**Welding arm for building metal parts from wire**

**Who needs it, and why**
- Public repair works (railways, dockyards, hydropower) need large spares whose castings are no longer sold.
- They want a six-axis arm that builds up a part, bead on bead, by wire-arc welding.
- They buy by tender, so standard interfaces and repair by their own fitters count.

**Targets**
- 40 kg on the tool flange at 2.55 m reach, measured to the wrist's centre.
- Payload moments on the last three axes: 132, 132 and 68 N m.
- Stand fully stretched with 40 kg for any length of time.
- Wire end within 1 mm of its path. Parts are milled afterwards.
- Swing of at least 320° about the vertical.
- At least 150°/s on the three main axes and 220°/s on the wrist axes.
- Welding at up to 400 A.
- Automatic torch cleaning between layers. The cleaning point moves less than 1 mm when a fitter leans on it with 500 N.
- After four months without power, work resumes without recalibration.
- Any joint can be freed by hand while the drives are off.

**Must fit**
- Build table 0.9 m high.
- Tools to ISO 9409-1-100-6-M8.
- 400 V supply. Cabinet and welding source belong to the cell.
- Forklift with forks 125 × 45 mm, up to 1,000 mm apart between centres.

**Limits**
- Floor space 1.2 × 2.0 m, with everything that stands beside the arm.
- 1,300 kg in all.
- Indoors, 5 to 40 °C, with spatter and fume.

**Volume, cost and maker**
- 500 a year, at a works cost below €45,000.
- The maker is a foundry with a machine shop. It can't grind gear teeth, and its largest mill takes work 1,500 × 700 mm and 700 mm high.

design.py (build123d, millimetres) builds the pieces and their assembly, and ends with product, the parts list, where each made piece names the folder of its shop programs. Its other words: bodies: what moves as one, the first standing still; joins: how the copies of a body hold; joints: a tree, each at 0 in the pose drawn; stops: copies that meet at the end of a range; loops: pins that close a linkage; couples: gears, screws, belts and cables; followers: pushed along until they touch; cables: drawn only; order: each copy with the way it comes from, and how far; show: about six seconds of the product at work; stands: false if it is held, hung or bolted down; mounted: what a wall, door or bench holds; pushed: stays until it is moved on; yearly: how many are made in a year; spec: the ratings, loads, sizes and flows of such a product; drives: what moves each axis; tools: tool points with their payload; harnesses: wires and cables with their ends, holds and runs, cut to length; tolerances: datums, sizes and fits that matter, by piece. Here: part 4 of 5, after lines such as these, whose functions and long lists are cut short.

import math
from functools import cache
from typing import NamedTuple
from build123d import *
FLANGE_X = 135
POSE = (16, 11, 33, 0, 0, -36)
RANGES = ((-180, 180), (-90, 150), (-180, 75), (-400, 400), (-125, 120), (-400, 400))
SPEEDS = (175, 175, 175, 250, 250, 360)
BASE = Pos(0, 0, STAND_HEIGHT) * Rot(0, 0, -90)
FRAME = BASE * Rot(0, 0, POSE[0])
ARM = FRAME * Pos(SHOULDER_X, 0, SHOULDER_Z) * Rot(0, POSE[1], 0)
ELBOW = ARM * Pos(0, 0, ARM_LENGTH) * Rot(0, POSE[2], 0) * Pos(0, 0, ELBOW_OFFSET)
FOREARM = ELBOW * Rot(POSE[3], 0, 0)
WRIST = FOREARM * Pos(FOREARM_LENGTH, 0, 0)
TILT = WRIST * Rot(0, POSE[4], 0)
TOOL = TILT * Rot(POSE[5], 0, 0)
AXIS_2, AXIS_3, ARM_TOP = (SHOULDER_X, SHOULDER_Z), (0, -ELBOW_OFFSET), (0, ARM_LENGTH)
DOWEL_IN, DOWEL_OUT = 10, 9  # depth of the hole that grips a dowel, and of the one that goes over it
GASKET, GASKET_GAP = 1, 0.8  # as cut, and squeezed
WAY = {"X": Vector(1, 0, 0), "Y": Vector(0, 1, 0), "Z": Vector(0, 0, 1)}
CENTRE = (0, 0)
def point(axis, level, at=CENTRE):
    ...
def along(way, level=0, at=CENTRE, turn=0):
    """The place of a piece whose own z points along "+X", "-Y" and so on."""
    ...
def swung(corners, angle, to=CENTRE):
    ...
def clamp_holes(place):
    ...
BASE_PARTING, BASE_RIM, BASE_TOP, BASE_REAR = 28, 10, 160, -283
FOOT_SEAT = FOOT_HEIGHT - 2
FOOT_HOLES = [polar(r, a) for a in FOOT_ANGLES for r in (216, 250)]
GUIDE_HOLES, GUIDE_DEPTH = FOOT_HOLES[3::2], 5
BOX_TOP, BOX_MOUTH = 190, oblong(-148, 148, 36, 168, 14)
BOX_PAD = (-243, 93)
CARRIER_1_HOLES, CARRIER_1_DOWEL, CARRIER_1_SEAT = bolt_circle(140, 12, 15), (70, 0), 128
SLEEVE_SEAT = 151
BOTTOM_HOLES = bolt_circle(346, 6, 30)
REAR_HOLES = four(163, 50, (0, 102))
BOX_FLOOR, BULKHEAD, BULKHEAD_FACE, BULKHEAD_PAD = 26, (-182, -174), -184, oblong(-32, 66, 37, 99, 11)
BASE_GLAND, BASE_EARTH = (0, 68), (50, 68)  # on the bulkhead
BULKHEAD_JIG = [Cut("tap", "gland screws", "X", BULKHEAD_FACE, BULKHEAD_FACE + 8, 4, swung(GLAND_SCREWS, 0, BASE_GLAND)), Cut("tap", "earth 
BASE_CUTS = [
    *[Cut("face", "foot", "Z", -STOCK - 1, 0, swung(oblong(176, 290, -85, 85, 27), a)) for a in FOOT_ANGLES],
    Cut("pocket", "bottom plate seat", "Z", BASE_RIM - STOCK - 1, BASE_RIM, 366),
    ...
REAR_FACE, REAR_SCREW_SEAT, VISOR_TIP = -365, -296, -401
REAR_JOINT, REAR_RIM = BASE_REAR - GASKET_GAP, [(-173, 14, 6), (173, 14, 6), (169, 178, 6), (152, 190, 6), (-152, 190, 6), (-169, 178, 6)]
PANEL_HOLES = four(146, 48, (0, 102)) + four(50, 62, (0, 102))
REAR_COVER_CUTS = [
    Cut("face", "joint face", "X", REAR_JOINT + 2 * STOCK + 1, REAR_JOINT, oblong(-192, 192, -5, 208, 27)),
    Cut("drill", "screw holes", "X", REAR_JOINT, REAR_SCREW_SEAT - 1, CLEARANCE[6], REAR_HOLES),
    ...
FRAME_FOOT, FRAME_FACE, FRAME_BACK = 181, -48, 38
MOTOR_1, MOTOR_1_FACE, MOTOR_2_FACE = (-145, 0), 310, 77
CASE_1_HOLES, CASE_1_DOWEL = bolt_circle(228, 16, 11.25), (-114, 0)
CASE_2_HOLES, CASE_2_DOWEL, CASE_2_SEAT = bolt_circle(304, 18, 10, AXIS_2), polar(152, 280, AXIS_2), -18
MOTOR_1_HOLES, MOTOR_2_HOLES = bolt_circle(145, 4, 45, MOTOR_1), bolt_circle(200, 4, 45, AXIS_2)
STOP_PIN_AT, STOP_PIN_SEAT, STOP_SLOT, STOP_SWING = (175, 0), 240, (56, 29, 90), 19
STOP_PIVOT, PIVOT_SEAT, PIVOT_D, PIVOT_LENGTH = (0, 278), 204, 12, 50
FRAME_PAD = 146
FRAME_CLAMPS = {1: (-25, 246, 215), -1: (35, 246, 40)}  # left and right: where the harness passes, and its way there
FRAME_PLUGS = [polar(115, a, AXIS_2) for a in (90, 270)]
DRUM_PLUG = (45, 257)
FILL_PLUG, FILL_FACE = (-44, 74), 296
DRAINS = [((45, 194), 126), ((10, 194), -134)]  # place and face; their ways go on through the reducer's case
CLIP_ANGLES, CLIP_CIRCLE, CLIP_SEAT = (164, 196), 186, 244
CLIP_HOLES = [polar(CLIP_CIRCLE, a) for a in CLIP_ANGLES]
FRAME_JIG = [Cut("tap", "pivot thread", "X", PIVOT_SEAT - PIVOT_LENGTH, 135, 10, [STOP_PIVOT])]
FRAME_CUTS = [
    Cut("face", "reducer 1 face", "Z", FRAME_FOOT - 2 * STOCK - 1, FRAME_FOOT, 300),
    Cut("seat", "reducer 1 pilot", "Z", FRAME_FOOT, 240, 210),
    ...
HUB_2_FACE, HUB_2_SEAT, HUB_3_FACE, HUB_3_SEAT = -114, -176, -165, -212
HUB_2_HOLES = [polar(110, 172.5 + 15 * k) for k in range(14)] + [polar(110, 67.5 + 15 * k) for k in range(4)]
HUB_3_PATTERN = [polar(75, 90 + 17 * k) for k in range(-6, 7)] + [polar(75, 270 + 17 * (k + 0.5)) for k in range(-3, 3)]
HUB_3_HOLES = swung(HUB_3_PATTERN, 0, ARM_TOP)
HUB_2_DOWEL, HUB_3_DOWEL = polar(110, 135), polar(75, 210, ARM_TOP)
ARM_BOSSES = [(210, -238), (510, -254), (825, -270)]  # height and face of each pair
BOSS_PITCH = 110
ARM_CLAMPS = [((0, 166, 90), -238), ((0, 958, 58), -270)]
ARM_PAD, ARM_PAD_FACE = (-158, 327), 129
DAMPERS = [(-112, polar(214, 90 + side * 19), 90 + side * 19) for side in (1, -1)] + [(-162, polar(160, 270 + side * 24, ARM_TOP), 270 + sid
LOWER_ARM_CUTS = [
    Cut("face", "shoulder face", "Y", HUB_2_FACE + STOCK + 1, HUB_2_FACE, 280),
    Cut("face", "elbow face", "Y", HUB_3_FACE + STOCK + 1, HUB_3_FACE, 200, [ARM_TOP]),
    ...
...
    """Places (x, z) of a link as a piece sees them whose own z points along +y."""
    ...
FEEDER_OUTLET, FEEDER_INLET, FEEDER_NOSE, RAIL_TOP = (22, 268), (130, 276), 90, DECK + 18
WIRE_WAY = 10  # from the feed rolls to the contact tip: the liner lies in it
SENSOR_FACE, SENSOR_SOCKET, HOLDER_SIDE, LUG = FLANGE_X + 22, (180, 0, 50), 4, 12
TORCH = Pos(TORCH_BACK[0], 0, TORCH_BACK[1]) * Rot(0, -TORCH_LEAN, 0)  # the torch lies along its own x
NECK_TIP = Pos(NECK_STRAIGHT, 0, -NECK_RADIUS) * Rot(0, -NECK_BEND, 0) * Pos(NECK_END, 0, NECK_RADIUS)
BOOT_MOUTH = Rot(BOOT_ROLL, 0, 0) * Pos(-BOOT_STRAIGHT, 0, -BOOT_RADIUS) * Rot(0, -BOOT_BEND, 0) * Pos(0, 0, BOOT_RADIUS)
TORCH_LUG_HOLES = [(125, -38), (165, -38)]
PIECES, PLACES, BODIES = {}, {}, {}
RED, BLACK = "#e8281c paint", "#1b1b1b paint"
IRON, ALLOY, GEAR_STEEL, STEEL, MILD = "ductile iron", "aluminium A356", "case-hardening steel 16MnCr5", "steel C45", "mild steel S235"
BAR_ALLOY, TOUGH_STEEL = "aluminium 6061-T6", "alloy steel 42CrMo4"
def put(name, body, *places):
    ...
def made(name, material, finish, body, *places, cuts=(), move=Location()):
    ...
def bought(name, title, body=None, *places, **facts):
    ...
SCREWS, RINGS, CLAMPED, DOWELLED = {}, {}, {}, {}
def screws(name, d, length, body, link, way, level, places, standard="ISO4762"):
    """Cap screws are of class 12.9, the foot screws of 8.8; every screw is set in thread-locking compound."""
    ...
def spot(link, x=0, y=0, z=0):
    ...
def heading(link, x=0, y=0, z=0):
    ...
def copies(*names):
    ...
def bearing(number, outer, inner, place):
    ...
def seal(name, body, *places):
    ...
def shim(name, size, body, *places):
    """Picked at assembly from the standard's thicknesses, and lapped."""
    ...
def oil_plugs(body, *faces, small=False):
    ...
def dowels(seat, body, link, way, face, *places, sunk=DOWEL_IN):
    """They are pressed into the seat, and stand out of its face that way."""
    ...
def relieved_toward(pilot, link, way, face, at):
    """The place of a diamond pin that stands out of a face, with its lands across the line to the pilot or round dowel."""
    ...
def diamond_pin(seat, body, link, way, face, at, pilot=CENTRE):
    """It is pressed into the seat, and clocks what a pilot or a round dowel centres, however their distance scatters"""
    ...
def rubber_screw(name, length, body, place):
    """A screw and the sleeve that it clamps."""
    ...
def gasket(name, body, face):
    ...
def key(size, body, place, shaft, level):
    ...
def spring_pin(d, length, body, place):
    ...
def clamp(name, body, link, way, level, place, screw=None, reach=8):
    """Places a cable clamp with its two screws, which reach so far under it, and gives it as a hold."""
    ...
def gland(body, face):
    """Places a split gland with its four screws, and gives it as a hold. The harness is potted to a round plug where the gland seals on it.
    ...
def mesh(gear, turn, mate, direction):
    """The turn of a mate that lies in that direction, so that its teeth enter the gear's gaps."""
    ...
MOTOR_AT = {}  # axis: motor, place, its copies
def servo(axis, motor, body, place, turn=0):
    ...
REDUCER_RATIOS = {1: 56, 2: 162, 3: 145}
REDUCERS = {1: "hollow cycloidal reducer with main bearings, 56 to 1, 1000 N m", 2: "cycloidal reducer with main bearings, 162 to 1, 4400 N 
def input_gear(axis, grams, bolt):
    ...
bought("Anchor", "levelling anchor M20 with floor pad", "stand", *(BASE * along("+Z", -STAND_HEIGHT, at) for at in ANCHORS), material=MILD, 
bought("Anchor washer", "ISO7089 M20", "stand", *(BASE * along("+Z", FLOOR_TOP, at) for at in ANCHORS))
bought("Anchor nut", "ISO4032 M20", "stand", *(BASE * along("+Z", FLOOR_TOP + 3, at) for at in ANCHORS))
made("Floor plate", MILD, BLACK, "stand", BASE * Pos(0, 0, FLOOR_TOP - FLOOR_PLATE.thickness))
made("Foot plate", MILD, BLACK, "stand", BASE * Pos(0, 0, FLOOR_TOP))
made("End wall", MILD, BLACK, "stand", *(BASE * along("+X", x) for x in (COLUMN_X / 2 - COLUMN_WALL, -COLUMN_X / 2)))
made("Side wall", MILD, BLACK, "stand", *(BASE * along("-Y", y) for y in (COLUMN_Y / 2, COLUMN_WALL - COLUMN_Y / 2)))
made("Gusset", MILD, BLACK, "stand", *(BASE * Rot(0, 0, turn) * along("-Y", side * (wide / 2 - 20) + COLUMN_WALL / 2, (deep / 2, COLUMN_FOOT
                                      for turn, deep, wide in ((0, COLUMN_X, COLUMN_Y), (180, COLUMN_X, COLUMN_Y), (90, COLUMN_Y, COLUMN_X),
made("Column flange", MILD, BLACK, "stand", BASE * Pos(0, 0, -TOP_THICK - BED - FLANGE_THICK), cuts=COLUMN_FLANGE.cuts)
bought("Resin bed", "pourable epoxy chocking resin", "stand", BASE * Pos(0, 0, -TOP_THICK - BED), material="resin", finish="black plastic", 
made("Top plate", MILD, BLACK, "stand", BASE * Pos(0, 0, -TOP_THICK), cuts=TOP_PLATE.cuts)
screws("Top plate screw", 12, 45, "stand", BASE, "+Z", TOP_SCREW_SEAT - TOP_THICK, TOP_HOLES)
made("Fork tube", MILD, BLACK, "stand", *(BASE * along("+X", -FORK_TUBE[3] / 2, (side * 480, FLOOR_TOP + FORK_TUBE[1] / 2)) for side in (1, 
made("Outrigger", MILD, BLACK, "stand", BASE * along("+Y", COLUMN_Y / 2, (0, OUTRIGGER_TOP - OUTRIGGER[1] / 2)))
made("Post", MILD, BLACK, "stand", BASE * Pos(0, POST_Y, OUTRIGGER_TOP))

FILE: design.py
made("Cleaner stand", MILD, BLACK, "stand", BASE * Pos(0, CLEANER_Y, OUTRIGGER_TOP))
CLEANER = BASE * Pos(0, CLEANER_Y, CLEANER_FOOT)
made("Cleaner plate", MILD, BLACK, "stand", CLEANER * Pos(0, 0, -COLUMN_WALL), cuts=CLEANER_PLATE.cuts)
for part, stuff, look, weight in (("body", MILD, "#b81c1c paint", 11000), ("bottle", "HDPE", "white plastic", 1500), ("cutter", STEEL, "zinc steel", 2500), ("bin", MILD, BLACK, 900)):
    bought(f"Cleaner {part}", "pneumatic torch cleaning station", "stand", CLEANER, material=stuff, finish=look, grams=weight)
screws("Cleaner screw", 8, 20, "stand", CLEANER, "+Z", 8, CLEANER_HOLES)

# Base
made("Base", IRON, RED, "stand", BASE, cuts=BASE_CUTS + BULKHEAD_JIG)
made("Guide bush", STEEL, "blackened steel", "stand", *(BASE * along("+Z", 0, at) for at in GUIDE_HOLES))
FOOT_WASHER = (17, 30, 4)
bought("Foot washer", "hardened washer {} x {} x {}".format(*FOOT_WASHER), "stand", *(BASE * along("+Z", FOOT_SEAT, at) for at in FOOT_HOLES), material=STEEL, finish="zinc steel")
screws("Foot screw", 16, 65, "stand", BASE, "+Z", FOOT_SEAT + FOOT_WASHER[2], FOOT_HOLES)
made("Cable sleeve", STEEL, "blackened steel", "stand", BASE)
made("Sleeve bush", "acetal (POM)", "black plastic", "stand", BASE * along("-Z", SLEEVE_SEAT), BASE * along("+Z", SLEEVE_TOP))
bought("Sleeve O-ring", "ORING 62x1.5", "stand", BASE * Pos(0, 0, SLEEVE_RING))
screws("Carrier screw", 12, 50, "stand", BASE, "-Z", CARRIER_1_SEAT, CARRIER_1_HOLES)
diamond_pin("Base-1", "stand", BASE, "+Z", BASE_TOP, CARRIER_1_DOWEL)
made("Bottom plate", MILD, "zinc steel", "stand", BASE * Pos(0, 0, BASE_RIM - BOTTOM_PLATE.thickness))
screws("Bottom plate screw", 5, 12, "stand", BASE, "-Z", BASE_RIM - BOTTOM_PLATE.thickness, BOTTOM_HOLES, "ISO7380")
made("Bump pad", "rubber NBR", "black rubber", "stand", BASE * along("+Z", BOX_TOP, BOX_PAD))
rubber_screw("Pad", 16, "stand", PLACES["Bump pad"][0])
gasket("Rear gasket", "stand", BASE * along("+X", REAR_JOINT))
made("Rear cover", ALLOY, RED, "stand", BASE, cuts=REAR_COVER_CUTS)
screws("Rear cover screw", 6, 25, "stand", BASE, "-X", REAR_SCREW_SEAT, REAR_HOLES)
PANEL_IN = REAR_FACE - GASKET_GAP
PANEL_OUT = PANEL_IN - CONNECTOR_PLATE.thickness
gasket("Panel gasket", "stand", BASE * along("+X", PANEL_IN))
made("Connector plate", MILD, "zinc steel", "stand", BASE * along("+X", PANEL_OUT), cuts=CONNECTOR_PLATE.cuts)
screws("Panel screw", 5, 12, "stand", BASE, "-X", PANEL_OUT, PANEL_HOLES)
bought("Power socket", "heavy-duty modular bulkhead connector, size 16B, 32 poles, with 19 to 25 bridged to its leading earth contact, 500 V, 16 A, and 40 A for motor 2", "stand", BASE * along("-X", PANEL_OUT, POWER_SOCKET), material="aluminium A380", finish="grey paint", grams=260)
screws("Power socket screw", 4, 8, "stand", BASE, "-X", PANEL_OUT - 4, POWER_SOCKET_HOLES)
bought("Signal socket", "M23 flange socket, 12 poles", "stand", BASE * along("-X", PANEL_OUT, SIGNAL_SOCKET), material="zinc", finish="nickel", grams=45)
screws("Signal socket screw", 3, 6, "stand", BASE, "-X", PANEL_OUT - 3, SIGNAL_SOCKET_HOLES)
screws("Earth screw", 4, 6, "stand", BASE, "+X", PANEL_IN + 0.8, [EARTH_SCREW], "ISO7380")
bought("Earth washer", "ISO7089 M4", "stand", BASE * along("+X", PANEL_IN, EARTH_SCREW))
screws("Base earth screw", 6, 12, "stand", BASE, "-X", BULKHEAD_FACE - 1.6, [BASE_EARTH])
bought("Base earth washer", "ISO7089 M6", "stand", BASE * along("-X", BULKHEAD_FACE, BASE_EARTH))
bought("Button boot", "sealed push cap with stem, for a 9 mm hole", "stand", *(BASE * along("-X", PANEL_IN, at) for at in swung(BUTTONS, 0, BRAKE_BOARD)), material="silicone", finish="black rubber")
bought("Standoff", "hexagon standoff M3 x 10, male and female", "stand", *(BASE * along("+X", PANEL_IN, at) for at in BOARD_HOLES), material="brass C360", finish="brass",
       threads=threads(3, 0, -4, [CENTRE], male=True) + threads(3, STANDOFF, 3, [CENTRE]))
made("Measuring board", "FR4", "green plastic", "stand", BASE * along("+X", PANEL_IN + STANDOFF, MEASURING_BOARD))
made("Brake board", "FR4", "green plastic", "stand", BASE * along("+X", PANEL_IN + STANDOFF, BRAKE_BOARD))
screws("Board screw", 3, 6, "stand", BASE, "+X", PANEL_IN + STANDOFF + BOARD_THICK, BOARD_HOLES)
SHELF = BASE * along("+X", PANEL_IN, SHELF_AT, 90)
PACK = SHELF * BATTERY_SHELF.flange(1) * Pos(*BATTERY_IN_FLAT, BATTERY_SHELF.thickness)
screws("Shelf screw", 4, 6, "stand", SHELF, "+Z", BATTERY_SHELF.thickness, SHELF_HOLES, "ISO7380")
made("Battery shelf", "steel DC01", "zinc steel", "stand", SHELF, cuts=BATTERY_SHELF.cuts, move=BATTERY_SHELF.flange(1))
bought("Battery", "lithium battery pack 3.6 V, 7.2 Ah, with protection diode, fuse and lead", "stand", PACK, material="PVC", finish="blue plastic", grams=60)
made("Battery strap", "steel DC01", "zinc steel", "stand", PACK * Pos(0, -STRAP_REACH, 0))
screws("Strap screw", 3, 4, "stand", PACK, "+Z", BATTERY_STRAP.thickness, STRAP_HOLES)
HOLDS = {"base": gland("stand", BASE * along("-X", BULKHEAD_FACE, BASE_GLAND))}

# Axis 1
made("Turning frame", IRON, RED, "frame", FRAME, cuts=FRAME_CUTS + FRAME_JIG)
bought("Reducer 1 carrier", REDUCERS[1], "stand", BASE, material=GEAR_STEEL, finish="ground steel", grams=10500, threads=threads(12, BASE_TOP, BASE_TOP + 22, CARRIER_1_HOLES))
bought("Reducer 1 case", REDUCERS[1], "frame", FRAME, material=IRON, finish=RED, grams=8000)
bought("Reducer 1 centre gear", REDUCERS[1], "centre gear", FRAME, material=GEAR_STEEL, finish="ground steel", grams=1700, threads=threads(8, 262, 248, CENTRE_WHEEL_HOLES))
bought("Reducer 1 O-ring", "ORING 204x3", "frame", FRAME * Pos(0, 0, O_RING_LEVELS[1]))
screws("Reducer 1 screw", 10, 35, "frame", FRAME, "-Z", 163, CASE_1_HOLES)
diamond_pin("Turning frame-1", "frame", FRAME, "-Z", FRAME_FOOT, CASE_1_DOWEL)
made("Centre wheel", GEAR_STEEL, "ground steel", "centre gear", FRAME)
screws("Centre wheel screw", 8, 20, "centre gear", FRAME, "+Z", 271, CENTRE_WHEEL_HOLES)
bearing("61816", "frame", "centre gear", FRAME * Pos(0, 0, 284))
seal("Sleeve seal", "frame", FRAME * along("-Z", 303))
PINION_1_TURN = mesh(SWIVEL_PAIR[1], 0, SWIVEL_PAIR[0], 180)
servo(1, MIDDLE_MOTOR, "frame", FRAME * along("-Z", MOTOR_1_FACE, MOTOR_1, -90), 90 - PINION_1_TURN)
made("Pinion 1", GEAR_STEEL, "ground steel", "rotor 1", FRAME * along("+Z", 0, MOTOR_1, PINION_1_TURN))
key(KEY_8, "rotor 1", PLACES["Middle motor rotor"][0], MIDDLE_SHAFT[0], MIDDLE_SHAFT[4])
bought("End washer", "hardened thick washer DIN 6340, 10.5 x 28 x 4", "rotor 1", FRAME * along("+Z", 263.5, MOTOR_1), material=STEEL, finish="blackened steel")
screws("End screw", 10, 20, "rotor 1", FRAME, "-Z", 263.5, [MOTOR_1])
screws("Motor 1 screw", 8, 30, "frame", FRAME, "+Z", MOTOR_1_FACE + MIDDLE_MOTOR.flange, MOTOR_1_HOLES)
made("Stop pin", TOUGH_STEEL, "zinc steel", "stop pin", FRAME * along("+Z", 0, STOP_PIN_AT))
bought("Pivot screw", "shoulder screw 12 x 50, M10, ISO 7379, 12.9", "frame", FRAME * along("+X", PIVOT_SEAT, STOP_PIVOT), material=TOUGH_STEEL, finish="blackened steel",
       threads=threads(10, -PIVOT_LENGTH, -PIVOT_LENGTH - 16, [CENTRE], male=True))
oil_plugs("frame", *(FRAME * along("+Y", 63, at) for at in FRAME_PLUGS), FRAME * along("+Y", FRAME_PAD - 3, DRUM_PLUG), FRAME * along("+Z", FILL_FACE, FILL_PLUG))
oil_plugs("frame", *(FRAME * along("+Y" if face > 0 else "-Y", face, at) for at, face in DRAINS), small=True)
made("Dress plate", MILD, BLACK, "frame", FRAME * along("-Y", -FRAME_PAD), cuts=DRESS_PLATE.cuts)

HOLDS["left"] = clamp("Trunk clamp", "frame", FRAME, "+Y", FRAME_PAD, FRAME_CLAMPS[1])
for label, at, angle in zip(("left clip", "right clip"), CLIP_HOLES, CLIP_ANGLES):
    clip = FRAME * along("-Z", CLIP_SEAT, at, -angle - 90)
    bought("Harness clip", f"snap-in cable clip {CLIP_BORE} mm, with a 5.5 mm hole", "frame", clip, material="PA6", finish="black plastic")
    screws("Clip screw", 5, 12, "frame", clip, "+Z", CLIP_FLOOR, [CENTRE], "ISO7380")
    HOLDS[label] = {"by": copies("Harness clip")[-1], "at": spot(clip, z=CLIP_MIDDLE), "along": heading(clip, x=1)}
HOLDS["right"] = clamp("Harness clamp", "frame", FRAME, "-Y", -FRAME_PAD - DRESS_PLATE.thickness, FRAME_CLAMPS[-1], "Dress plate screw", 13)
DRESS_HOLDS = {"frame": clamp("Dress clamp", "frame", FRAME, "-Y", -FRAME_PAD - DRESS_PLATE.thickness, FRAME_DRESS_CLAMP)}

# Axis 2 and the lower arm
bought("Reducer 2 case", REDUCERS[2], "frame", FRAME * along("+Y", 0, AXIS_2), material=IRON, finish=RED, grams=18000)
bought("Reducer 2 carrier", REDUCERS[2], "lower arm", ARM * along("+Y"), material=GEAR_STEEL, finish="ground steel", grams=31000, threads=threads(12, HUB_2_FACE, HUB_2_FACE + 22, facing(HUB_2_HOLES)))
bought("Reducer 2 O-ring", "ORING 270x3", "frame", FRAME * along("+Y", O_RING_LEVELS[2], AXIS_2))
screws("Reducer 2 screw", 12, 40, "frame", FRAME, "-Y", -38, CASE_2_HOLES)
diamond_pin("Turning frame-1", "frame", FRAME, "-Y", CASE_2_SEAT, CASE_2_DOWEL, AXIS_2)
servo(2, LARGE_MOTOR, "frame", FRAME * along("-Y", MOTOR_2_FACE, AXIS_2, 180))
input_gear(2, 900, 100)
screws("Motor 2 screw", 12, 40, "frame", FRAME, "+Y", MOTOR_2_FACE + LARGE_MOTOR.flange, MOTOR_2_HOLES)
made("Lower arm", IRON, RED, "lower arm", ARM, cuts=LOWER_ARM_CUTS)
screws("Shoulder screw", 12, 80, "lower arm", ARM, "-Y", HUB_2_SEAT, HUB_2_HOLES)
screws("Elbow screw", 10, 65, "lower arm", ARM, "-Y", HUB_3_SEAT, HUB_3_HOLES)
diamond_pin("Lower arm-1", "lower arm", ARM, "+Y", HUB_2_FACE, HUB_2_DOWEL)
diamond_pin("Lower arm-1", "lower arm", ARM, "+Y", HUB_3_FACE, HUB_3_DOWEL, ARM_TOP)
made("Damper", "rubber NBR", "#e6e2d6 rubber", "lower arm", *(ARM * along("+Y", seat, at, -way) for seat, at, way in DAMPERS))
for place in PLACES["Damper"]:
    rubber_screw("Damper", 25, "lower arm", place)
put("Bump pad", "lower arm", ARM * along("+X", ARM_PAD_FACE, ARM_PAD))
rubber_screw("Pad", 16, "lower arm", PLACES["Bump pad"][1])
for label, (place, face) in zip(("arm foot", "arm head"), ARM_CLAMPS):
    HOLDS[label] = clamp("Harness clamp", "lower arm", ARM, "-Y", face, place)
for label, (height, face) in zip(("arm middle", "arm head"), ARM_BOSSES[1:]):
    made("Dress bridge", "steel DC01", BLACK, "lower arm", ARM * along("-Y", face, (BOSS_PITCH / 2 + 12, height), 90))
    screws("Bridge screw", 8, 16, "lower arm", ARM, "-Y", face - DRESS_BRIDGE.thickness, [(side * BOSS_PITCH / 2, height) for side in (1, -1)])
    DRESS_HOLDS[label] = clamp("Dress clamp", "lower arm", ARM, "-Y", face - BRIDGE_HEIGHT - DRESS_BRIDGE.thickness, (0, height, 90))
    bought("Bridge nut", "ISO4032 M6", "lower arm", *(ARM * along("+Y", face - BRIDGE_HEIGHT, at) for at in clamp_holes((0, height, 90))))

# Axis 3 and the elbow
made("Elbow housing", ALLOY, RED, "elbow", ELBOW, cuts=ELBOW_HOUSING_CUTS + ELBOW_HOUSING_JIG)
bought("Reducer 3 case", REDUCERS[3], "elbow", ELBOW * along("+Y", 0, AXIS_3), material=IRON, finish=RED, grams=7000, threads=threads(10, VENT_3_FACE, VENT_3_FACE - 9, [(0, VENT_3)], "X", pitch=1))
bought("Reducer 3 carrier", REDUCERS[3], "lower arm", ARM * along("+Y", 0, ARM_TOP), material=GEAR_STEEL, finish="ground steel", grams=9500, threads=threads(10, HUB_3_FACE, HUB_3_FACE + 21, facing(HUB_3_PATTERN)))
bought("Reducer 3 O-ring", "ORING 180x3", "elbow", ELBOW * along("+Y", O_RING_LEVELS[3], AXIS_3))
screws("Reducer 3 screw", 8, 70, "elbow", ELBOW, "-Y", -144, CASE_3_HOLES)
diamond_pin("Elbow housing-1", "elbow", ELBOW, "-Y", HOUSING_FACE, CASE_3_DOWEL, AXIS_3)
servo(3, MIDDLE_MOTOR, "elbow", ELBOW * along("-Y", MOTOR_3_FACE, AXIS_3, 90))
input_gear(3, 400, 80)
screws("Motor 3 screw", 8, 30, "elbow", ELBOW, "+Y", MOTOR_3_FACE + MIDDLE_MOTOR.flange, MOTOR_3_HOLES)
gasket("Side gasket", "elbow", ELBOW * along("-Y", HOUSING_SIDE + GASKET_GAP))
made("Side cover", ALLOY, RED, "elbow", ELBOW * Pos(0, GASKET_GAP, 0))
screws("Side cover screw", 6, 16, "elbow", ELBOW, "+Y", SIDE_COVER_SEAT + GASKET_GAP, SIDE_COVER_HOLES)
made("Gear cover", ALLOY, RED, "elbow", ELBOW, cuts=GEAR_COVER_CUTS)
screws("Gear cover screw", 8, 40, "elbow", ELBOW, "+X", GEAR_COVER_SEAT, GEAR_COVER_HOLES)
bought("Cover dowel", f"ISO2338 8x{COVER_DOWEL}", "elbow", ELBOW * along("+X", GEAR_FACE - DOWEL_IN, GEAR_COVER_DOWELS[0]))
bought("Cover diamond pin", f"diamond locating pin 8 x {COVER_DOWEL}, hardened", "elbow", relieved_toward(GEAR_COVER_DOWELS[0], ELBOW, "+X", GEAR_FACE, GEAR_COVER_DOWELS[1]),
       material="bearing steel 100Cr6", finish="ground steel")
oil_plugs("elbow", *(ELBOW * along("+X", GEAR_PLUG_FACE, at) for at in GEAR_COVER_PLUGS), ELBOW * along("+X", ELBOW_PLUG_FACE, ELBOW_PLUG), *(ELBOW * along("+Y", HOUSING_SIDE, at) for at in SIDE_PLUGS))
oil_plugs("elbow", PLACES["Reducer 3 case"][0] * along("+X", VENT_3_FACE, (0, VENT_3)), small=True)
bought("Access cap", f"rubber-covered end cap {ACCESS_D} x {ACCESS_CAP}, nbr", "elbow", *(ELBOW * along("-X", face + ACCESS_CAP, at) for at, face in zip(WRIST_MOTOR_HOLES, ACCESS_FACES)),
       *(ELBOW * along("-Y", TOOLING_FACE + ACCESS_CAP, at) for at in TOOLING_HOLES), material="rubber NBR", finish="black rubber")
ENTRY_OUT = ENTRY_FACE + GASKET_GAP + ENTRY_PLATE.thickness
gasket("Entry gasket", "elbow", ELBOW * along("+X", ENTRY_FACE))
made("Entry plate", "aluminium 5052-H32", RED, "elbow", ELBOW * along("+X", ENTRY_FACE + GASKET_GAP), cuts=ENTRY_PLATE.cuts)
bought("Blanking plug", "blanking plug M20 x 1.5 with sealing lip, hexagon socket 10", "elbow", *(ELBOW * along("+X", ENTRY_OUT, at) for at in SPARE_PORTS), material="PA6", finish="black plastic",
       threads=threads(20, 0, -ENTRY_PLATE.thickness, [CENTRE], male=True, pitch=1.5))
screws("Entry plate screw", 5, 14, "elbow", ELBOW, "+X", ENTRY_OUT, ENTRY_HOLES)
made("Harness bracket", MILD, "zinc steel", "elbow", ELBOW * along("+X", GUIDE_POST_FACE), cuts=HARNESS_BRACKET.cuts)
screws("Harness bracket screw", 6, 16, "elbow", ELBOW, "+X", GUIDE_POST_FACE + HARNESS_BRACKET.thickness, GUIDE_POST_HOLES)
HOLDS["elbow"] = clamp("Harness clamp", "elbow", ELBOW, "-X", GUIDE_POST_FACE, GUIDE_CLAMP)
HOLDS["gland"] = gland("elbow", ELBOW * along("+X", ENTRY_OUT, GLAND))
DRESS_HOLDS["elbow"] = clamp("Dress clamp", "elbow", ELBOW, "+X", GUIDE_POST_FACE + HARNESS_BRACKET.thickness, ELBOW_DRESS_CLAMP)

# Axis 4 and the shafts of axes 5 and 6
IN_LINE = FOREARM * along("+X")
BEVEL_TURN = 180 / CROWN_PAIR[0].teeth
SHAFT_TURN = mesh(OFFSET_PAIR[1], BEVEL_TURN, OFFSET_PAIR[0], 0)
SHAFTS = FOREARM * along("+X", turn=SHAFT_TURN)
COUNTER_TURN = mesh(SECOND_PAIR_4[1], POSE[3], SECOND_PAIR_4[0], COUNTERSHAFT_ANGLE)
COUNTER = ELBOW * along("+X", 0, COUNTERSHAFT, COUNTER_TURN)
for axis, (at, case_turn) in WRIST_MOTORS.items():
    pinion, wheel = {4: FIRST_PAIR_4, 5: PAIR_5, 6: PAIR_6}[axis]
    turn = mesh(wheel, COUNTER_TURN if axis == 4 else POSE[3] + SHAFT_TURN, pinion, PINION_ANGLES[axis])
    servo(axis, SMALL_MOTOR, "elbow", ELBOW * along("+X", WRIST_MOTOR_FACE, at, case_turn), turn - case_turn)
    made(f"Pinion {axis}", GEAR_STEEL, "ground steel", f"rotor {axis}", ELBOW * along("+X", 0, at, turn))
    spring_pin(4, 24, f"rotor {axis}", ELBOW * along("+X", PINION_PIN, at, turn) * Rot(90, 0, 0))
screws("Wrist motor screw", 6, 25, "elbow", ELBOW, "-X", WRIST_MOTOR_FACE - SMALL_MOTOR.flange, WRIST_MOTOR_HOLES)
made("Counter pinion", GEAR_STEEL, "ground steel", "countershaft", COUNTER)
made("Counter wheel", GEAR_STEEL, "ground steel", "countershaft", COUNTER)
key(KEY_5, "countershaft", COUNTER, 15, COUNTER_KEY)
bearing("6002", "elbow", "countershaft", COUNTER * Pos(0, 0, 128))
bearing("6203", "elbow", "countershaft", COUNTER * Pos(0, 0, 216))
bearing("32920", "elbow", "forearm", ELBOW * along("-X", MAIN_SEATS[0]))
bearing("32920", "elbow", "forearm", ELBOW * along("+X", MAIN_SEATS[1]))
shim("Spindle shim", (100, 120, 1), "forearm", IN_LINE * Pos(0, 0, SPINDLE.start))  # sets the preload of the main bearings
seal("Forearm seal", "elbow", ELBOW * along("-X", 329))
made("Forearm", IRON, RED, "forearm", FOREARM, cuts=FOREARM_CUTS)
made("Spindle", TOUGH_STEEL, "bright steel", "forearm", IN_LINE, cuts=SPINDLE.cuts)
screws("Spindle screw", 8, 25, "forearm", FOREARM, "-X", 322, SPINDLE_HOLES)
dowels("Forearm-1", "forearm", FOREARM, "-X", FOREARM_ROOT, SPINDLE_DOWEL)
made("Wheel 4", GEAR_STEEL, "ground steel", "forearm", IN_LINE)
screws("Wheel 4 screw", 8, 30, "forearm", FOREARM, "-X", 193, WHEEL_4_HOLES)
dowels("Spindle-1", "forearm", FOREARM, "-X", SPINDLE.start, WHEEL_4_DOWEL)
made("Wheel 5", GEAR_STEEL, "ground steel", "wheel 5", SHAFTS)
made("Tube stub", "structural steel S355", "bright steel", "drive tube", SHAFTS)
made("Drive tube", "structural steel S355", "bright steel", "drive tube", SHAFTS)
made("Tube pinion", GEAR_STEEL, "ground steel", "drive tube", SHAFTS)
key(KEY_8, "drive tube", SHAFTS, 30, TUBE_KEY)
bought("Circlip", "shaft circlip DIN 471 30 x 1.5, groove 28.6 x 1.6", "drive tube", SHAFTS * Pos(0, 0, CIRCLIP_FACE - 1.5), material="spring steel", finish="blackened steel", flexible=True)
bearing("6006", "forearm", "drive tube", IN_LINE * Pos(0, 0, 184))
bearing("6006", "forearm", "drive tube", IN_LINE * Pos(0, 0, FOREARM_END - 13))
bought("Shaft bush", "wrapped composite bush 15 x 17 x 15", "drive tube", SHAFTS * along("+Z", SHAFT_SEALS[0]), SHAFTS * along("-Z", SHAFT_SEALS[1]), material="phosphor bronze", finish="bronze")
# These keep the oil of the elbow and of the wrist out of the forearm and the drive tube.
seal("Rear tube seal", "forearm", FOREARM * along("-X", 206))
seal("Front tube seal", "forearm", FOREARM * along("+X", TUBE_SEAL_SEAT))
seal("Shaft seal", "drive tube", SHAFTS * along("-Z", SHAFT_SEALS[0]), SHAFTS * along("+Z", SHAFT_SEALS[1]))
made("Drive shaft", "hardened shaft steel", "ground steel", "drive shaft", SHAFTS)
made("Wheel 6", GEAR_STEEL, "ground steel", "wheel 6", SHAFTS)
made("Shaft pinion", GEAR_STEEL, "ground steel", "drive shaft", SHAFTS)
bearing("6902", "forearm", "drive shaft", IN_LINE * Pos(0, 0, PILOT_JOURNAL[0]))
bought("Thrust washer", "thrust washer {} x {} x {}, bronze, with oil grooves".format(*THRUST_WASHER), "drive shaft",
       SHAFTS * along("+Z", TUBE_FACES[0] - THRUST_GAP), SHAFTS * along("-Z", TUBE_FACES[1] + THRUST_GAP), material="phosphor bronze", finish="bronze")
for level in SHAFT_PINS:
    spring_pin(5, 28, "drive shaft", SHAFTS * Pos(0, 0, level) * Rot(90, 0, 0))

# Wrist
made("Wrist housing", ALLOY, RED, "forearm", WRIST, cuts=WRIST_HOUSING_CUTS + WRIST_HOUSING_JIG)
screws("Wrist screw", 10, 40, "forearm", WRIST, "+X", WRIST_SCREW_SEAT, WRIST_HOLES)
screws("Wrist side screw", 8, 25, "forearm", WRIST, "+X", WRIST_SIDE_SEAT, WRIST_SIDE_HOLES)
dowels("Forearm-1", "forearm", FOREARM, "+X", FOREARM_END, WRIST_DOWELS[0])
diamond_pin("Forearm-1", "forearm", FOREARM, "+X", FOREARM_END, WRIST_DOWELS[1], WRIST_DOWELS[0])
bought("Wrist O-ring", "O-ring 114 x 2, NBR", "forearm", WRIST * along("+X", WRIST_BACK + 0.75), material="rubber NBR", finish="black rubber")
for at, seat in BLANKING_SCREWS:
    screws("Blanking screw", 5, 8, "forearm", WRIST, "+Y" if seat > 0 else "-Y", seat, [at])

for axis, at in OFFSET_SHAFTS.items():
    body, bore, cheek = f"pinion shaft {axis}", WRIST * along("-X", 0, at), WRIST * along("-Y" if axis == 5 else "+Y")
    shaft = bore * Rot(0, 0, -BEVEL_TURN)
    made("Bevel pinion", GEAR_STEEL, "ground steel", body, shaft)
    made("Offset gear", GEAR_STEEL, "ground steel", body, shaft * Pos(0, 0, OFFSET_GEAR_MIDDLE) * Rot(180 if axis == 5 else 0, 0, 0))
    spring_pin(*OFFSET_PIN, body, shaft * Pos(0, 0, OFFSET_PINS[axis - 5]) * Rot(90, 0, 0))
    bearing("32004", "forearm", body, shaft * along("+Z", PINION_CUPS[0]))
    bearing("32004", "forearm", body, shaft * along("-Z", PINION_CUPS[1]))
    made("Bearing sleeve", STEEL, "bright steel", body, shaft)
    shim("Pinion shim", (30, 42, SHIM), "forearm", bore * Pos(0, 0, PINION_CUPS[0] - SHIM), bore * Pos(0, 0, PINION_CUPS[1]))  # the first sets the pinion on its cone, the second the preload
    made("Bearing retainer", "structural steel S355", "bright steel", "forearm", bore * Pos(0, 0, -CHAMBER_FLOOR))
    screws("Retainer screw", 5, 16, "forearm", bore, "+Z", BEARING_RETAINER.thickness - CHAMBER_FLOOR, RETAINER_HOLES)
    seal("Tilt seal", "forearm", cheek * Pos(0, 0, 36))
    bearing("71816", "forearm", "tilt", cheek * Pos(0, 0, 44))
made("Trunnion", TOUGH_STEEL, "bright steel", "tilt", TILT * along("-Y"))
made("Cross trunnion", TOUGH_STEEL, "bright steel", "tilt", TILT * along("+Y"))
# These set the preload of the tilt bearings, the play of crown 5, and that of the mitre gears.
made("Trunnion shim", "steel DC01", "bright steel", "tilt", TILT * along("-Y", -TILT_HALF), TILT * along("-Y", -TRUNNION_END))
made("Cross shim", "steel DC01", "bright steel", "tilt", TILT * along("+Y", TILT_HALF))
RIGHT_CHEEK, LEFT_CHEEK = WRIST * along("-Y", CHEEK_FACES[-1]), WRIST * along("+Y", CHEEK_FACES[1])
made("Tilt cover", BAR_ALLOY, RED, "forearm", RIGHT_CHEEK, cuts=TILT_COVER.cuts)
made("Cone cover", BAR_ALLOY, RED, "forearm", LEFT_CHEEK)
screws("Tilt cover screw", 5, 12, "forearm", RIGHT_CHEEK, "+Z", 3, TILT_COVER_HOLES)
screws("Cone cover screw", 5, 14, "forearm", LEFT_CHEEK, "+Z", 4, CONE_COVER_HOLES)
bought("Cover O-ring", "ORING 150x3", "forearm", *(cheek * Pos(0, 0, sum(COVER_GROOVE[1:]) / 2) for cheek in (RIGHT_CHEEK, LEFT_CHEEK)))
oil_plugs("forearm", RIGHT_CHEEK * Pos(0, 0, 7))
oil_plugs("forearm", WRIST * along("+Y", PAD_FACE, CHAMBER_PLUG), small=True)
made("Tilt body", IRON, RED, "tilt", TILT, cuts=TILT_BODY_CUTS)
made("Crown 5", GEAR_STEEL, "ground steel", "tilt", TILT * along("-Y", -SHAFT_OFFSET))
screws("Crown screw", 6, 45, "tilt", TILT, "-Y", -67, TRUNNION_HOLES)
screws("Trunnion screw", 5, 30, "tilt", TILT, "+Y", 52, CROSS_HOLES)
spring_pin(6, 40, "tilt", TILT * along("-Y", -45, TRUNNION_DOWEL))
CROSS = WRIST * along("+Y")
made("Cross shaft", GEAR_STEEL, "ground steel", "cross shaft", CROSS, cuts=CROSS_SHAFT.cuts)
made("Cross spacer", STEEL, "bright steel", "cross shaft", CROSS)
made("Crown 6", GEAR_STEEL, "ground steel", "crown 6", CROSS * Pos(0, 0, SHAFT_OFFSET))
bearing("32005", "tilt", "cross shaft", WRIST * along("-Y", CROSS_CUPS[0]))
bearing("32005", "tilt", "cross shaft", WRIST * along("+Y", CROSS_CUPS[1]))
shim("Crown shim", (25, 35, SHIM), "cross shaft", CROSS * Pos(0, 0, CROSS_CONES[1]))  # sets the play of crown 6
put("End washer", "cross shaft", CROSS * Pos(0, 0, CROWN_6_END))
screws("End screw", 10, 20, "cross shaft", CROSS, "+Z", CROWN_6_END + 4, [CENTRE])
bearing("32907", "tilt", "flange", TILT * along("-X", FLANGE_CUPS[0]))
bearing("32907", "tilt", "flange", TILT * along("+X", FLANGE_CUPS[1]))
made("Nose spacer", STEEL, "bright steel", "tilt", TILT * along("+X"))
made("Nose cap", STEEL, RED, "tilt", TILT * along("+X", TILT_NOSE))
screws("Nose cap screw", 6, 16, "tilt", TILT, "+X", TILT_NOSE + 6, NOSE_HOLES)
seal("Flange seal", "tilt", TILT * along("-X", TILT_NOSE + NOSE_CAP_THICK))
OUTPUT = TOOL * along("+X")
made("Flange gear", GEAR_STEEL, "ground steel", "flange", OUTPUT, cuts=FLANGE_GEAR.cuts)
made("Tool flange", TOUGH_STEEL, "nickel", "flange", OUTPUT, cuts=TOOL_FLANGE.cuts)
bought("Gear dowel", "ISO2338 5x16", "flange", *(OUTPUT * along("-Z", FLANGE_END + 8, at) for at in GEAR_DOWELS))
shim("Flange shim", (35, 45, SHIM), "flange", OUTPUT * Pos(0, 0, GEAR_BACK))  # sets the preload of the flange bearings
bought("End cap", "rubber-covered end cap 32 x 7, nbr", "flange", OUTPUT * Pos(0, 0, FLANGE_X - 13), material="rubber NBR", finish="black rubber")
put("End washer", "flange", OUTPUT * Pos(0, 0, FLANGE_SCREW_SEAT))
screws("Flange screw", 10, 100, "flange", OUTPUT, "+Z", FLANGE_SCREW_SEAT + 4, [CENTRE])
bought("Flange nut", "ISO4032 M10", "flange", OUTPUT * along("-Z", FLANGE_NUT_SEAT))

# Wire feeder and torch
made("Dress post", MILD, BLACK, "stand", BASE * along("+Z", 0, DRESS_POST_AT, 90), cuts=DRESS_POST.cuts, move=DRESS_POST.flange(1))
screws("Dress post screw", 8, 25, "stand", BASE, "+Z", DRESS_POST.thickness, DRESS_POST_HOLES)
DRESS_HOLDS["post"] = clamp("Dress clamp", "stand", BASE, "-X", DRESS_POST_AT[0] - DRESS_POST_FOOT - DRESS_POST.thickness, (DRESS_POST_AT[1], DRESS_POST_HEIGHT, LOOP_RISE))
made("Feeder bracket", MILD, BLACK, "elbow", ELBOW * along("-Y", HOUSING_FACE), cuts=FEEDER_BRACKET.cuts, move=FEEDER_BRACKET.flange(2))
made("Deck spacer", BAR_ALLOY, "aluminium", "elbow", *(ELBOW * along("+Z", 0, at) for at in ROOF_HOLES))
screws("Bracket side screw", 8, 20, "elbow", ELBOW, "-Y", HOUSING_FACE - FEEDER_BRACKET.thickness, SIDE_BOSSES)
screws("Bracket deck screw", 8, 35, "elbow", ELBOW, "+Z", DECK + FEEDER_BRACKET.thickness, ROOF_HOLES)
FEEDER = "four-roll robotic MIG feeder, 40 V, 500 A"
bought("Feeder case", FEEDER, "elbow", ELBOW, material="steel DC01", finish="#d8182a paint", grams=5000)
bought("Feeder chassis", FEEDER, "elbow", ELBOW, material="PA6-GF30", finish="black plastic", grams=2000)
bought("Feeder latch", FEEDER, "elbow", *(ELBOW * Pos(x, 62, FEEDER_Z[1]) for x in (-165, -15)), ELBOW * along("-Y", FEEDER_Y[0], (-90, 235), 90), material="PA6", finish="black plastic", grams=10)
screws("Feeder screw", 6, 18, "elbow", ELBOW, "+Z", RAIL_TOP, FEEDER_HOLES)
made("Torch adapter", BAR_ALLOY, "aluminium", "flange", TOOL * along("+X", FLANGE_X))
dowels("Tool flange-1", "flange", TOOL, "+X", FLANGE_X, FLANGE_DOWEL, sunk=9)
screws("Adapter screw", 8, 25, "flange", TOOL, "+X", FLANGE_X + 12, FLANGE_HOLES)
SENSOR = "torch collision sensor with insulating flange, 24 V"
bought("Collision sensor", SENSOR, "flange", TOOL, material=BAR_ALLOY, finish="aluminium", grams=1000,
       threads=threads(6, SENSOR_FACE, SENSOR_FACE + 14, SENSOR_HOLES, "X") + threads(8, HOLDER_SIDE, HOLDER_SIDE + LUG, HOLDER_SENSOR_HOLES, "Y"))
bought("Sensor bellows", SENSOR, "flange", TOOL, material="silicone", finish="#d9a520 rubber", grams=10)
screws("Sensor screw", 6, 25, "flange", TOOL, "-X", FLANGE_X + 8, SENSOR_HOLES)
made("Torch holder", MILD, BLACK, "flange", TOOL * along("-Y", HOLDER_SIDE), cuts=TORCH_HOLDER.cuts)
screws("Holder screw", 8, 20, "flange", TOOL, "-Y", -HOLDER_SIDE, HOLDER_SENSOR_HOLES)
screws("Torch screw", 6, 16, "flange", TOOL, "-Y", -HOLDER_SIDE, HOLDER_TORCH_HOLES)
made("Spatter shield", "copper", "copper", "flange", TOOL * along("-Y", -HOLDER_SIDE, SHIELD_AT, SHIELD_LEAN - 90))
screws("Shield screw", 5, 12, "flange", TOOL, "-Y", -HOLDER_SIDE - SPATTER_SHIELD.thickness, SHIELD_HOLES)
GUN = "water-cooled push-pull MIG torch, 500 A, 22 degree neck"
bought("Torch body", GUN, "flange", TOOL * TORCH, material=BAR_ALLOY, finish="aluminium", grams=900, threads=threads(6, HOLDER_SIDE, HOLDER_SIDE + LUG, TORCH_LUG_HOLES, "Y"))
bought("Torch drive", GUN, "flange", TOOL * TORCH, material="PA6-GF30", finish="#4a9fd8 plastic", grams=450)
bought("Torch boot", GUN, "flange", TOOL * TORCH, material="PA6", finish="grey plastic", grams=200)
bought("Torch neck", GUN, "flange", TOOL * TORCH, material="brass C260", finish="nickel", grams=400)
bought("Gas nozzle", GUN, "flange", TOOL * TORCH * NECK_TIP, material="copper", finish="nickel", grams=130)
bought("Contact tip", GUN, "flange", TOOL * TORCH * NECK_TIP, material="copper", finish="copper", grams=70)


# ---------------------------------------------------------------- wiring
MOTOR_CABLES = {1: (1.5, 8), 2: (4, 23), 3: (1.5, 8), 4: (0.75, 3.5), 5: (0.75, 3.5), 6: (0.75, 3.5)}  # mm2, amps
BRAKE_AMPS = {1: 0.75, 2: 1, 3: 0.75, 4: 0.4, 5: 0.4, 6: 0.4}
BRAKE_SUPPLY = ["RELEASE", "BUTTONS", "GND", "GND"]
SERIAL_LINK = ["+24V", "SDI", "SDO", "GND", "SDI_N", "SDO_N"]
ANGLED_PLUGS = {"motor 1": (0, 0, 1), "resolver 1": (0, 0, 1), "motor 3": (0, 1, 0.8), "resolver 3": (0, 0, 1)}  # the way out, in the motor's frame
RESOLVER_PLUGS = {"J3": (1, 2, 3), "J4": (4, 5, 6)}


def resolver_nets(axis):
    """Three twisted pairs, each with a return of its own, and the drain wire of their screens."""
    return [f"EXC{1 if axis < 4 else 2}", "GND", f"SIN{axis}", f"SIN{axis}_N", f"COS{axis}", f"COS{axis}_N", "SCREEN"]


def end(on, by, link, at, out, **more):
    return {"on": on, "by": by, "at": spot(link, *at), "out": heading(link, *out), **more}


def breakout(link, at, way):
    return {"at": spot(link, *at), "along": heading(link, *way)}


def led(link, *points):
    return [spot(link, *at) for at in points]


def motor_ends(axis):
    motor, place, (case, *_) = MOTOR_AT[axis]
    mouths, way = motor_sockets(motor)
    plugs = ("Mini-Fit 2x3", "Micro-Fit 2x4") if motor is SMALL_MOTOR else ("M23 6", "M12 8")
    names = f"motor {axis}", f"resolver {axis}"
    return {name: end(case, plug, place, mouth, way, row=heading(place, y=1), keyed="by axis number",  # an angled shell is screwed over its insert once that is through the arm
                      **({"exit": heading(place, *ANGLED_PLUGS[name]), "fitted_in_place": True} if name in ANGLED_PLUGS else {}))
            for name, plug, mouth in zip(names, plugs, mouths)}


def motor_cores(axis):
    """Of the power cable and of the brake's: net, end and pin in the base, pin at the motor, mm2, colour, amps."""
    size, amps = MOTOR_CABLES[axis]
    phases = [(f"{phase}{axis}", f"power.{3 * axis - 2 + k}", pin, size, colour, amps) for k, (phase, pin, colour) in enumerate(zip("UVW", (1, 4, 6), ("brown", "black", "grey")))]
    return (phases + [("PE", f"power.{18 + axis}", 3, size, "green-yellow", 0)],
            [(f"BRAKE{axis}", f"brakes.{axis}", 2, 0.34, "red", BRAKE_AMPS[axis]), ("GND", f"brakes.{axis + 6}", 5, 0.34, "blue", BRAKE_AMPS[axis])])


def loose_cores(axis):
    """The jackets end at the frame's clamp. Through axis 1 the cores lie loose and greased, and bear 1100 degrees a metre or more."""
    return [[net, start, f"jackets.{6 * axis - 6 + pin}", f"{size} mm2 {colour} PTFE flex 600 V", amps] for cores in motor_cores(axis) for net, start, pin, size, colour, amps in cores]


def motor_cables(axis):
    """Power, brake, and for each of the resolver's windings a screened pair that is thin enough for the twist in axis 1."""
    (plug, axes), = [entry for entry in RESOLVER_PLUGS.items() if axis in entry[1]]
    kinds = f"4x{MOTOR_CABLES[axis][0]} screened torsion robot cable PTFE 600 V", "2x0.34 torsion robot cable PTFE"
    *windings, screen = [[net, str(4 * axes.index(axis) + k // 2 + k % 2 * 4 * len(axes) + 1), str(k + 1), colour, 0.03]
                         for k, (net, colour) in enumerate(zip(resolver_nets(axis), ("white", "brown", "green", "yellow", "grey", "pink", "screen")))]
    return [*({"kind": kind, "from": "jackets", "to": f"motor {axis}", "cores": [[net, str(6 * axis - 6 + pin), str(pin), colour, amps] for net, _, pin, _, colour, amps in cores]}
              for kind, cores in zip(kinds, motor_cores(axis))),
            *({"kind": "2x0.08 screened twisted torsion robot cable PTFE", "from": plug, "to": f"resolver {axis}", "cores": windings[k:k + 2] + [screen] * (k == 0)} for k in (0, 2, 4))]


def sleeved(*via):
    return {"via": list(via), "cover": "braid"}


def branch(*via):
    """A braid keeps a resolver's three pairs together."""
    return sleeved(*via) if via[-1].startswith("resolver") else list(via)


ARM_HARNESS = {
    "name": "Arm", "after": "Entry plate screw-1",

    "ends": {"power": end("Connector plate-1", "heavy-duty 32", BASE, (PANEL_OUT + 14, *POWER_SOCKET), (1, 0, 0), drawn="Power socket-1", amps=40),
             "earth": end("Earth screw-1", "ring M4", BASE, (PANEL_IN, *EARTH_SCREW), (0, 0, 1), row=heading(BASE, x=1)),
             "base earth": end("Base earth screw-1", "ring M6", BASE, (BULKHEAD_FACE, *BASE_EARTH), (0, 1, 0), row=heading(BASE, x=-1)),
             "jackets": {"by": "strip", "body": "frame", **breakout(PLACES["Trunk clamp"][0], (-30, 0, CLAMPS["Trunk clamp"][1]), (1, 0, 0))},
             "brake supply": {"board": "Brake board-1", "ref": "J1"}, "brakes": {"board": "Brake board-1", "ref": "J2"},
             **{plug: {"board": "Measuring board-1", "ref": plug, "keyed": "by a blanked spare pin"} for plug in RESOLVER_PLUGS}, **{name: plug for axis in MOTOR_CABLES for name, plug in motor_ends(axis).items()}},
    "holds": {**{name: {**hold, "after": CLAMPED[hold["by"]][0]} if hold["by"] in CLAMPED else hold for name, hold in HOLDS.items()},
              "panel": breakout(BASE, (BULKHEAD_FACE - 41, *BASE_GLAND), (1, 0, 0)), "shoulder": breakout(FRAME, (-72, 170, 222), (-1, -0.45, -0.25)), "housing": breakout(ELBOW, (-10, 5, -58), (-1, 0, 0.3))},
    # Every lead to the connector plate has a service loop, so that the plate draws off 140 mm with its plugs in.
    "runs": [sleeved("power", 300, *led(BASE, (-305, 80, 85), (-270, 85, 135), (-280, 30, 145), (-280, 0, 90)), "panel"), ["power", 80, "brake supply"], ["power", 140, "earth"],
             ["power", 350, *led(BASE, (-300, 90, 55), (-255, 125, 50), (-235, 130, 110), (-200, 105, 85)), "base earth"],
             sleeved("brakes", 290, *led(BASE, (-290, 60, 155), (-240, 20, 160), (-245, -30, 130), (-265, -15, 85)), "panel"),
             sleeved("J3", 290, *led(BASE, (-295, -110, 75), (-255, -115, 125), (-260, -60, 135), (-270, -15, 85)), "panel"),
             sleeved("J4", 280, *led(BASE, (-300, -65, 80), (-295, -75, 135), (-305, -25, 135), (-285, -8, 80)), "panel"), ["panel", 30, "base"],
             {"via": ["base", 900, *led(BASE, (-110, 10, 55), (-45, 10, 28), (0, 0, 70), (0, 0, 160), (0, -5, 320), (5, 25, 385), (35, 115, 400), (65, 185, 325)), "jackets"], "cover": "sleeve"},
             sleeved("jackets", 30, "left"),
             sleeved("left", 55, "shoulder"),
             *(branch("shoulder", 375, *led(FRAME, (-150, 140, 250), (-150, 120, 400)), f"{plug} 1") for plug in ("motor", "resolver")),
             *(branch("shoulder", length, *led(FRAME, (-145, 170, 260), (-130, 250, 410)), f"{plug} 2") for plug, length in (("motor", 445), ("resolver", 485))),
             sleeved("shoulder", 175, "left clip", 104, "right clip", 290, *led(FRAME, (-130, -130, 215), (-50, -168, 210)), "right"),
             sleeved("right", 535, *led(FRAME, (130, -225, 330), (185, -275, 480)), "arm foot"),
             sleeved("arm foot", 815, *led(ARM, (0, -258, 210), (0, -268, 510), (-8, -286, 825)), "arm head"),
             sleeved("arm head", 510, *led(ARM, (90, -290, 1075)), *led(ELBOW, (170, -240, -110), (235, -150, -130)), "elbow"),
             sleeved("elbow", 180, *led(ELBOW, (235, 5, -180)), "gland"),
             sleeved("gland", 265, *led(ELBOW, (95, 34, -187), (80, 32, -140), (55, 22, -78)), "housing"),
             *(branch("housing", length, f"{plug} {axis}") for axis, lengths in ((3, (205, 200)), (4, (265, 230)), (5, (225, 190))) for plug, length in zip(("motor", "resolver"), lengths)),
             ["housing", 215, *led(ELBOW, (-95, 8, -38), (-142, 52, -32)), "motor 6"], sleeved("housing", 175, *led(ELBOW, (-80, 14, -52), (-116, 44, -42)), "resolver 6")],
    "wires": [["PE", "power.PE", "base earth.1", "4 mm2 green-yellow"], ["PE", "power.25", "earth.1", "4 mm2 green-yellow"], *(core for axis in MOTOR_CABLES for core in loose_cores(axis)),
              *([net, f"power.{26 + k}", f"brake supply.{k + 1}", f"0.75 mm2 {colour}", amps] for k, (net, colour, amps) in enumerate(zip(BRAKE_SUPPLY, ("red", "orange", "blue", "blue"), (3.7, 1, 1.9, 1.9))))],
    "cables": [cable for axis in MOTOR_CABLES for cable in motor_cables(axis)]}
LINK_HARNESS = {
    "name": "Serial link", "after": "Board screw-1",
    "ends": {"socket": end("Connector plate-1", "M23 12", BASE, (PANEL_OUT + 10, *SIGNAL_SOCKET), (1, 0, 0), drawn="Signal socket-1"), "board": {"board": "Measuring board-1", "ref": "J1"}},
    "runs": [{"via": ["socket", 115, "board"], "cover": "twisted"}],
    "wires": [[net, f"socket.{k + 1}", f"board.{k + 1}", f"AWG24 {colour}", 0.2] for k, (net, colour) in enumerate(zip(SERIAL_LINK, ("red", "white", "green", "blue", "brown", "yellow")))]}
BATTERY_HARNESS = {
    "name": "Battery lead", "after": "Strap screw-1",
    "ends": {"pack": end("Battery-1", "lead", PACK, (BATTERY_SIZE[0] / 2, -10, BATTERY_SIZE[2] / 2), (1, 0, 0)), "board": {"board": "Measuring board-1", "ref": "J2"}},
    "runs": [{"via": ["pack", 225, *led(BASE, (-326, 110, 148), (-326, -10, 148)), "board"], "cover": "twisted"}],
    "wires": [["BAT", "pack.1", "board.1", "AWG24 red", 0.1], ["GND", "pack.2", "board.2", "AWG24 black", 0.1]]}


WELDING_AMPS = 500


def welding_lines(start, finish, *more):
    """The current cable lies in the cooling water's return hose. With it go gas, the cold water, and the control cable of the feed motors and the collision sensor."""
    lines = [{"kind": "water-cooled welding robot cable, 70 mm2", "d": 17, "amps": WELDING_AMPS}, {"kind": "gas hose", "d": 8}, {"kind": "water hose", "d": 10},
             {"kind": "screened control robot cable", "d": 10}, *more]
    return [{**line, "from": start, "to": finish} for line in lines]


# It comes from the welding source, and is drawn from the post on
# A loop behind the base gives it the length for the whole range of axis 1
DRESS_PACK = {
    "name": "Dress pack",
    "ends": {"source": {"by": "open", "at": spot(PLACES["Dress clamp"][-1], -80, 0, CLAMPS["Dress clamp"][1]), "out": DRESS_HOLDS["post"]["along"]},
             "feeder": end("Feeder chassis-1", "fitting", ELBOW, (FEEDER_NOSE, *FEEDER_INLET), (1, 0, 0))},
    "holds": DRESS_HOLDS,
    "runs": [{"via": ["source", 80, "post", 1700, *led(BASE, (-410, -60, 245), (-500, 100, 235), (-480, 280, 215), (-330, 310, 215), (-275, 160, 230), (-280, -60, 235), (-150, -230, 250)),
                      "frame", 860, *led(FRAME, (50, -245, 400), (145, -325, 560)), *led(ARM, (-15, -335, 300)), "arm middle", 317, "arm head",
                      750, *led(ARM, (10, -350, 960), (110, -325, 1010)), *led(ELBOW, (260, -180, -170)), "elbow",
                      770, *led(ELBOW, (285, 160, -135), (240, 245, 20), (245, 215, 190), (205, 148, 272)), "feeder"], "cover": "conduit 34"}],
    "cables": welding_lines("source", "feeder")}
# Its length lets axis 4 turn through its whole range. It hangs free of the dress pack, and so a little lower
TORCH_PACK = {
    "name": "Torch package",
    "ends": {"feeder": end("Feeder chassis-1", "fitting", ELBOW, (FEEDER_NOSE, FEEDER_OUTLET[0], FEEDER_OUTLET[1] - WIRE_WAY / 2), (1, 0, 0)),
             "torch": end("Torch boot-1", "lead", TOOL * TORCH * BOOT_MOUTH, (0, 0, -WIRE_WAY / 2), (-1, 0, 0))},  # the liner lies uppermost in the bundle
    "runs": [{"via": ["feeder", 1560, *led(ELBOW, (300, 85, 270), (470, 230, 230), (690, 340, 160), (920, 340, 100), (1130, 240, 90)), "torch"], "cover": "conduit 34"}],
    "cables": welding_lines("feeder", "torch", {"kind": "wire guide hose with steel spiral liner, for 1.2 mm wire", "d": 7})}
SENSOR_LEAD = {
    "name": "Sensor lead",
    "ends": {"sensor": end("Collision sensor-1", "M8 4", TOOL, SENSOR_SOCKET, (0, 0, 1)), "torch": end("Torch drive-1", "lead", TOOL * TORCH, (55, 0, -46), (0, 0, -1))},
    "runs": [["sensor", 82, "torch"]],
    "cables": [{"kind": "4x0.25 sensor cable", "d": 4.5, "from": "sensor", "to": "torch", "amps": 0.1}]}
# Air at 6 bar and 24 V for the cleaner come from the cell; only their last stretch is drawn
CLEANER_SUPPLY = {
    "name": "Cleaner supply",
    "ends": {"cell": {"by": "open", "at": spot(CLEANER, -200, 130, -170), "out": heading(CLEANER, z=1)}, "cleaner": end("Cleaner body-1", "fitting", CLEANER, (-52, 0, 30), (-1, 0, 0))},
    "runs": [{"via": ["cell", 300, "cleaner"], "cover": "spiral"}],
    "cables": [{"kind": "PU hose 8x6", "d": 8, "from": "cell", "to": "cleaner"}, {"kind": "5x0.34 control cable", "d": 5.5, "from": "cell", "to": "cleaner", "amps": 0.5}]}
HARNESSES = [ARM_HARNESS, LINK_HARNESS, BATTERY_HARNESS, DRESS_PACK, TORCH_PACK, SENSOR_LEAD, CLEANER_SUPPLY]
# The liner that brings the welding wire to the feeder. It goes on to a drum outside the cell, and is drawn only as far as the arm carries it
CABLES = [{"d": 12, "finish": "black plastic", "through": [["elbow", spot(ELBOW, x, FEEDER_OUTLET[0], z), heading(ELBOW * Rot(0, -turn, 0), x=-1)]
                                                           for x, z, turn in ((FEEDER_X[0], 300, 0), (-376, 216, 48), (-465, 40, 85), (-421, -167, 114), (-284, -412, 122))]}]

# ---------------------------------------------------------------- joints and gearing
def hinge(name, on, moves, link, axis, at=CENTRE, level=0):
    return {"name": name, "type": "hinge", "on": on, "moves": moves, "at": spot(link, *point(axis, level, at)), "axis": heading(link, *WAY[axis])}


MAIN_AXES = [hinge("axis 1", "stand", "frame", BASE, "Z", level=200), hinge("axis 2", "frame", "lower arm", ARM, "Y", level=-50), hinge("axis 3", "lower arm", "elbow", ARM, "Y", ARM_TOP, -120),
             hinge("axis 4", "elbow", "forearm", ELBOW, "X", level=260), hinge("axis 5", "forearm", "tilt", WRIST, "Y"), hinge("axis 6", "tilt", "flange", TILT, "X", level=60)]
for joint in MAIN_AXES[3:]:  # while one wrist axis runs, the controller holds the others
    joint["after"] = {other["name"]: 0 for other in MAIN_AXES if other is not joint}
JOINTS = [{**joint, "range": [low - drawn, high - drawn]} for joint, (low, high), drawn in zip(MAIN_AXES, RANGES, POSE)] + [
    {**hinge("stop pin", "frame", "stop pin", FRAME, "X", STOP_PIVOT, STOP_PIN_AT[0]), "range": [-STOP_SWING, STOP_SWING]}] + [
    hinge(name, on, name, *place) for name, on, *place in (
        ("centre gear", "frame", FRAME, "Z", CENTRE, 270), ("rotor 1", "frame", FRAME, "Z", MOTOR_1, 400), ("rotor 2", "frame", FRAME, "Y", AXIS_2, 170), ("rotor 3", "elbow", ELBOW, "Y", AXIS_3, 70),
        ("countershaft", "elbow", ELBOW, "X", COUNTERSHAFT, 180), *((f"rotor {axis}", "elbow", ELBOW, "X", at, 60) for axis, (at, _) in WRIST_MOTORS.items()),
        ("wheel 5", "elbow", ELBOW, "X", CENTRE, TUBE_KEY), ("wheel 6", "elbow", ELBOW, "X", CENTRE, SHAFT_PINS[0]), ("drive tube", "forearm", FOREARM, "X", CENTRE, 630), ("drive shaft", "forearm", FOREARM, "X", CENTRE, 630),
        *((f"pinion shaft {axis}", "forearm", WRIST, "X", at, -118) for axis, at in OFFSET_SHAFTS.items()), ("crown 6", "forearm", WRIST, "Y", CENTRE, SPLINE_MIDDLE), ("cross shaft", "tilt", WRIST, "Y", CENTRE, SHAFT_OFFSET))]
# The wrist is a differential: wheels 5 and 6 also turn with axis 4, and crown 6 with axis 5, by the key, pin or spline that ties each to its shaft.
LOOPS = [{"between": [hub, shaft], "type": "slot", "at": spot(place, x=radius, z=level), "axis": heading(place, z=1), "along": heading(place, x=1)}
         for hub, shaft, place, radius, level in (("wheel 5", "drive tube", SHAFTS, 16, TUBE_KEY), ("wheel 6", "drive shaft", SHAFTS * Rot(0, 0, 90), 11, SHAFT_PINS[0]), ("crown 6", "cross shaft", CROSS, SPLINE.module * SPLINE.teeth / 2, SPLINE_MIDDLE))]


def geared(follows, drive, pair, small, large, sense=-1):
    return {"follows": follows, "drive": drive, "ratio": sense * pair[1].teeth / pair[0].teeth, "between": [small, large]}


COUPLES = [
    {"follows": "centre gear", "drive": "axis 1", "ratio": REDUCER_RATIOS[1], "between": ["Reducer 1 centre gear-1", "Reducer 1 carrier-1"], "unit": True},
    *({"follows": f"rotor {axis}", "drive": f"axis {axis}", "ratio": sense * REDUCER_RATIOS[axis], "between": [f"Reducer {axis} input gear-1", f"Reducer {axis} carrier-1"], "unit": True} for axis, sense in ((2, 1), (3, -1))),
    geared("rotor 1", "centre gear", SWIVEL_PAIR, "Pinion 1-1", "Centre wheel-1"),
    geared("countershaft", "axis 4", SECOND_PAIR_4, "Counter pinion-1", "Wheel 4-1"),
    geared("rotor 4", "countershaft", FIRST_PAIR_4, "Pinion 4-1", "Counter wheel-1"),
    geared("pinion shaft 5", "axis 5", CROWN_PAIR, "Bevel pinion-1", "Crown 5-1"),
    geared("drive tube", "pinion shaft 5", OFFSET_PAIR, "Tube pinion-1", "Offset gear-1"),
    geared("rotor 5", "wheel 5", PAIR_5, "Pinion 5-1", "Wheel 5-1"),
    geared("cross shaft", "axis 6", (MITRE, MITRE), "Cross shaft-1", "Flange gear-1"),
    geared("pinion shaft 6", "crown 6", CROWN_PAIR, "Bevel pinion-2", "Crown 6-1", 1),
    geared("drive shaft", "pinion shaft 6", OFFSET_PAIR, "Shaft pinion-1", "Offset gear-2"),
    geared("rotor 6", "wheel 6", PAIR_6, "Pinion 6-1", "Wheel 6-1"),
]
# N m at the joint, rated and peak: the motor's torque through the gearing, or what the reducer or the mitre gears bear if that is less.
# The controller limits the peak of axis 2 further, to spare the main bearings of axis 1.
# The mitre pair passes the torque of axis 6 on to axis 5, whose drive holds both: 132 + 68 N m.
TORQUES = {1: (1000, 2450), 2: (4400, 9250), 3: (1225, 3060), 4: (170, 430), 5: (209, 400), 6: (75, 150)}
DRIVES = [{"joint": f"axis {axis}", "by": [MOTOR_AT[axis][2][1], MOTOR_AT[axis][2][4]], "rated": rated, "peak": peak, "speed": SPEEDS[axis - 1], "brake": True,
           **({"with": f"axis {axis - 1}"} if axis > 4 else {})} for axis, (rated, peak) in TORQUES.items()]

# ---------------------------------------------------------------- joins
COLUMN = copies("End wall", "Side wall")
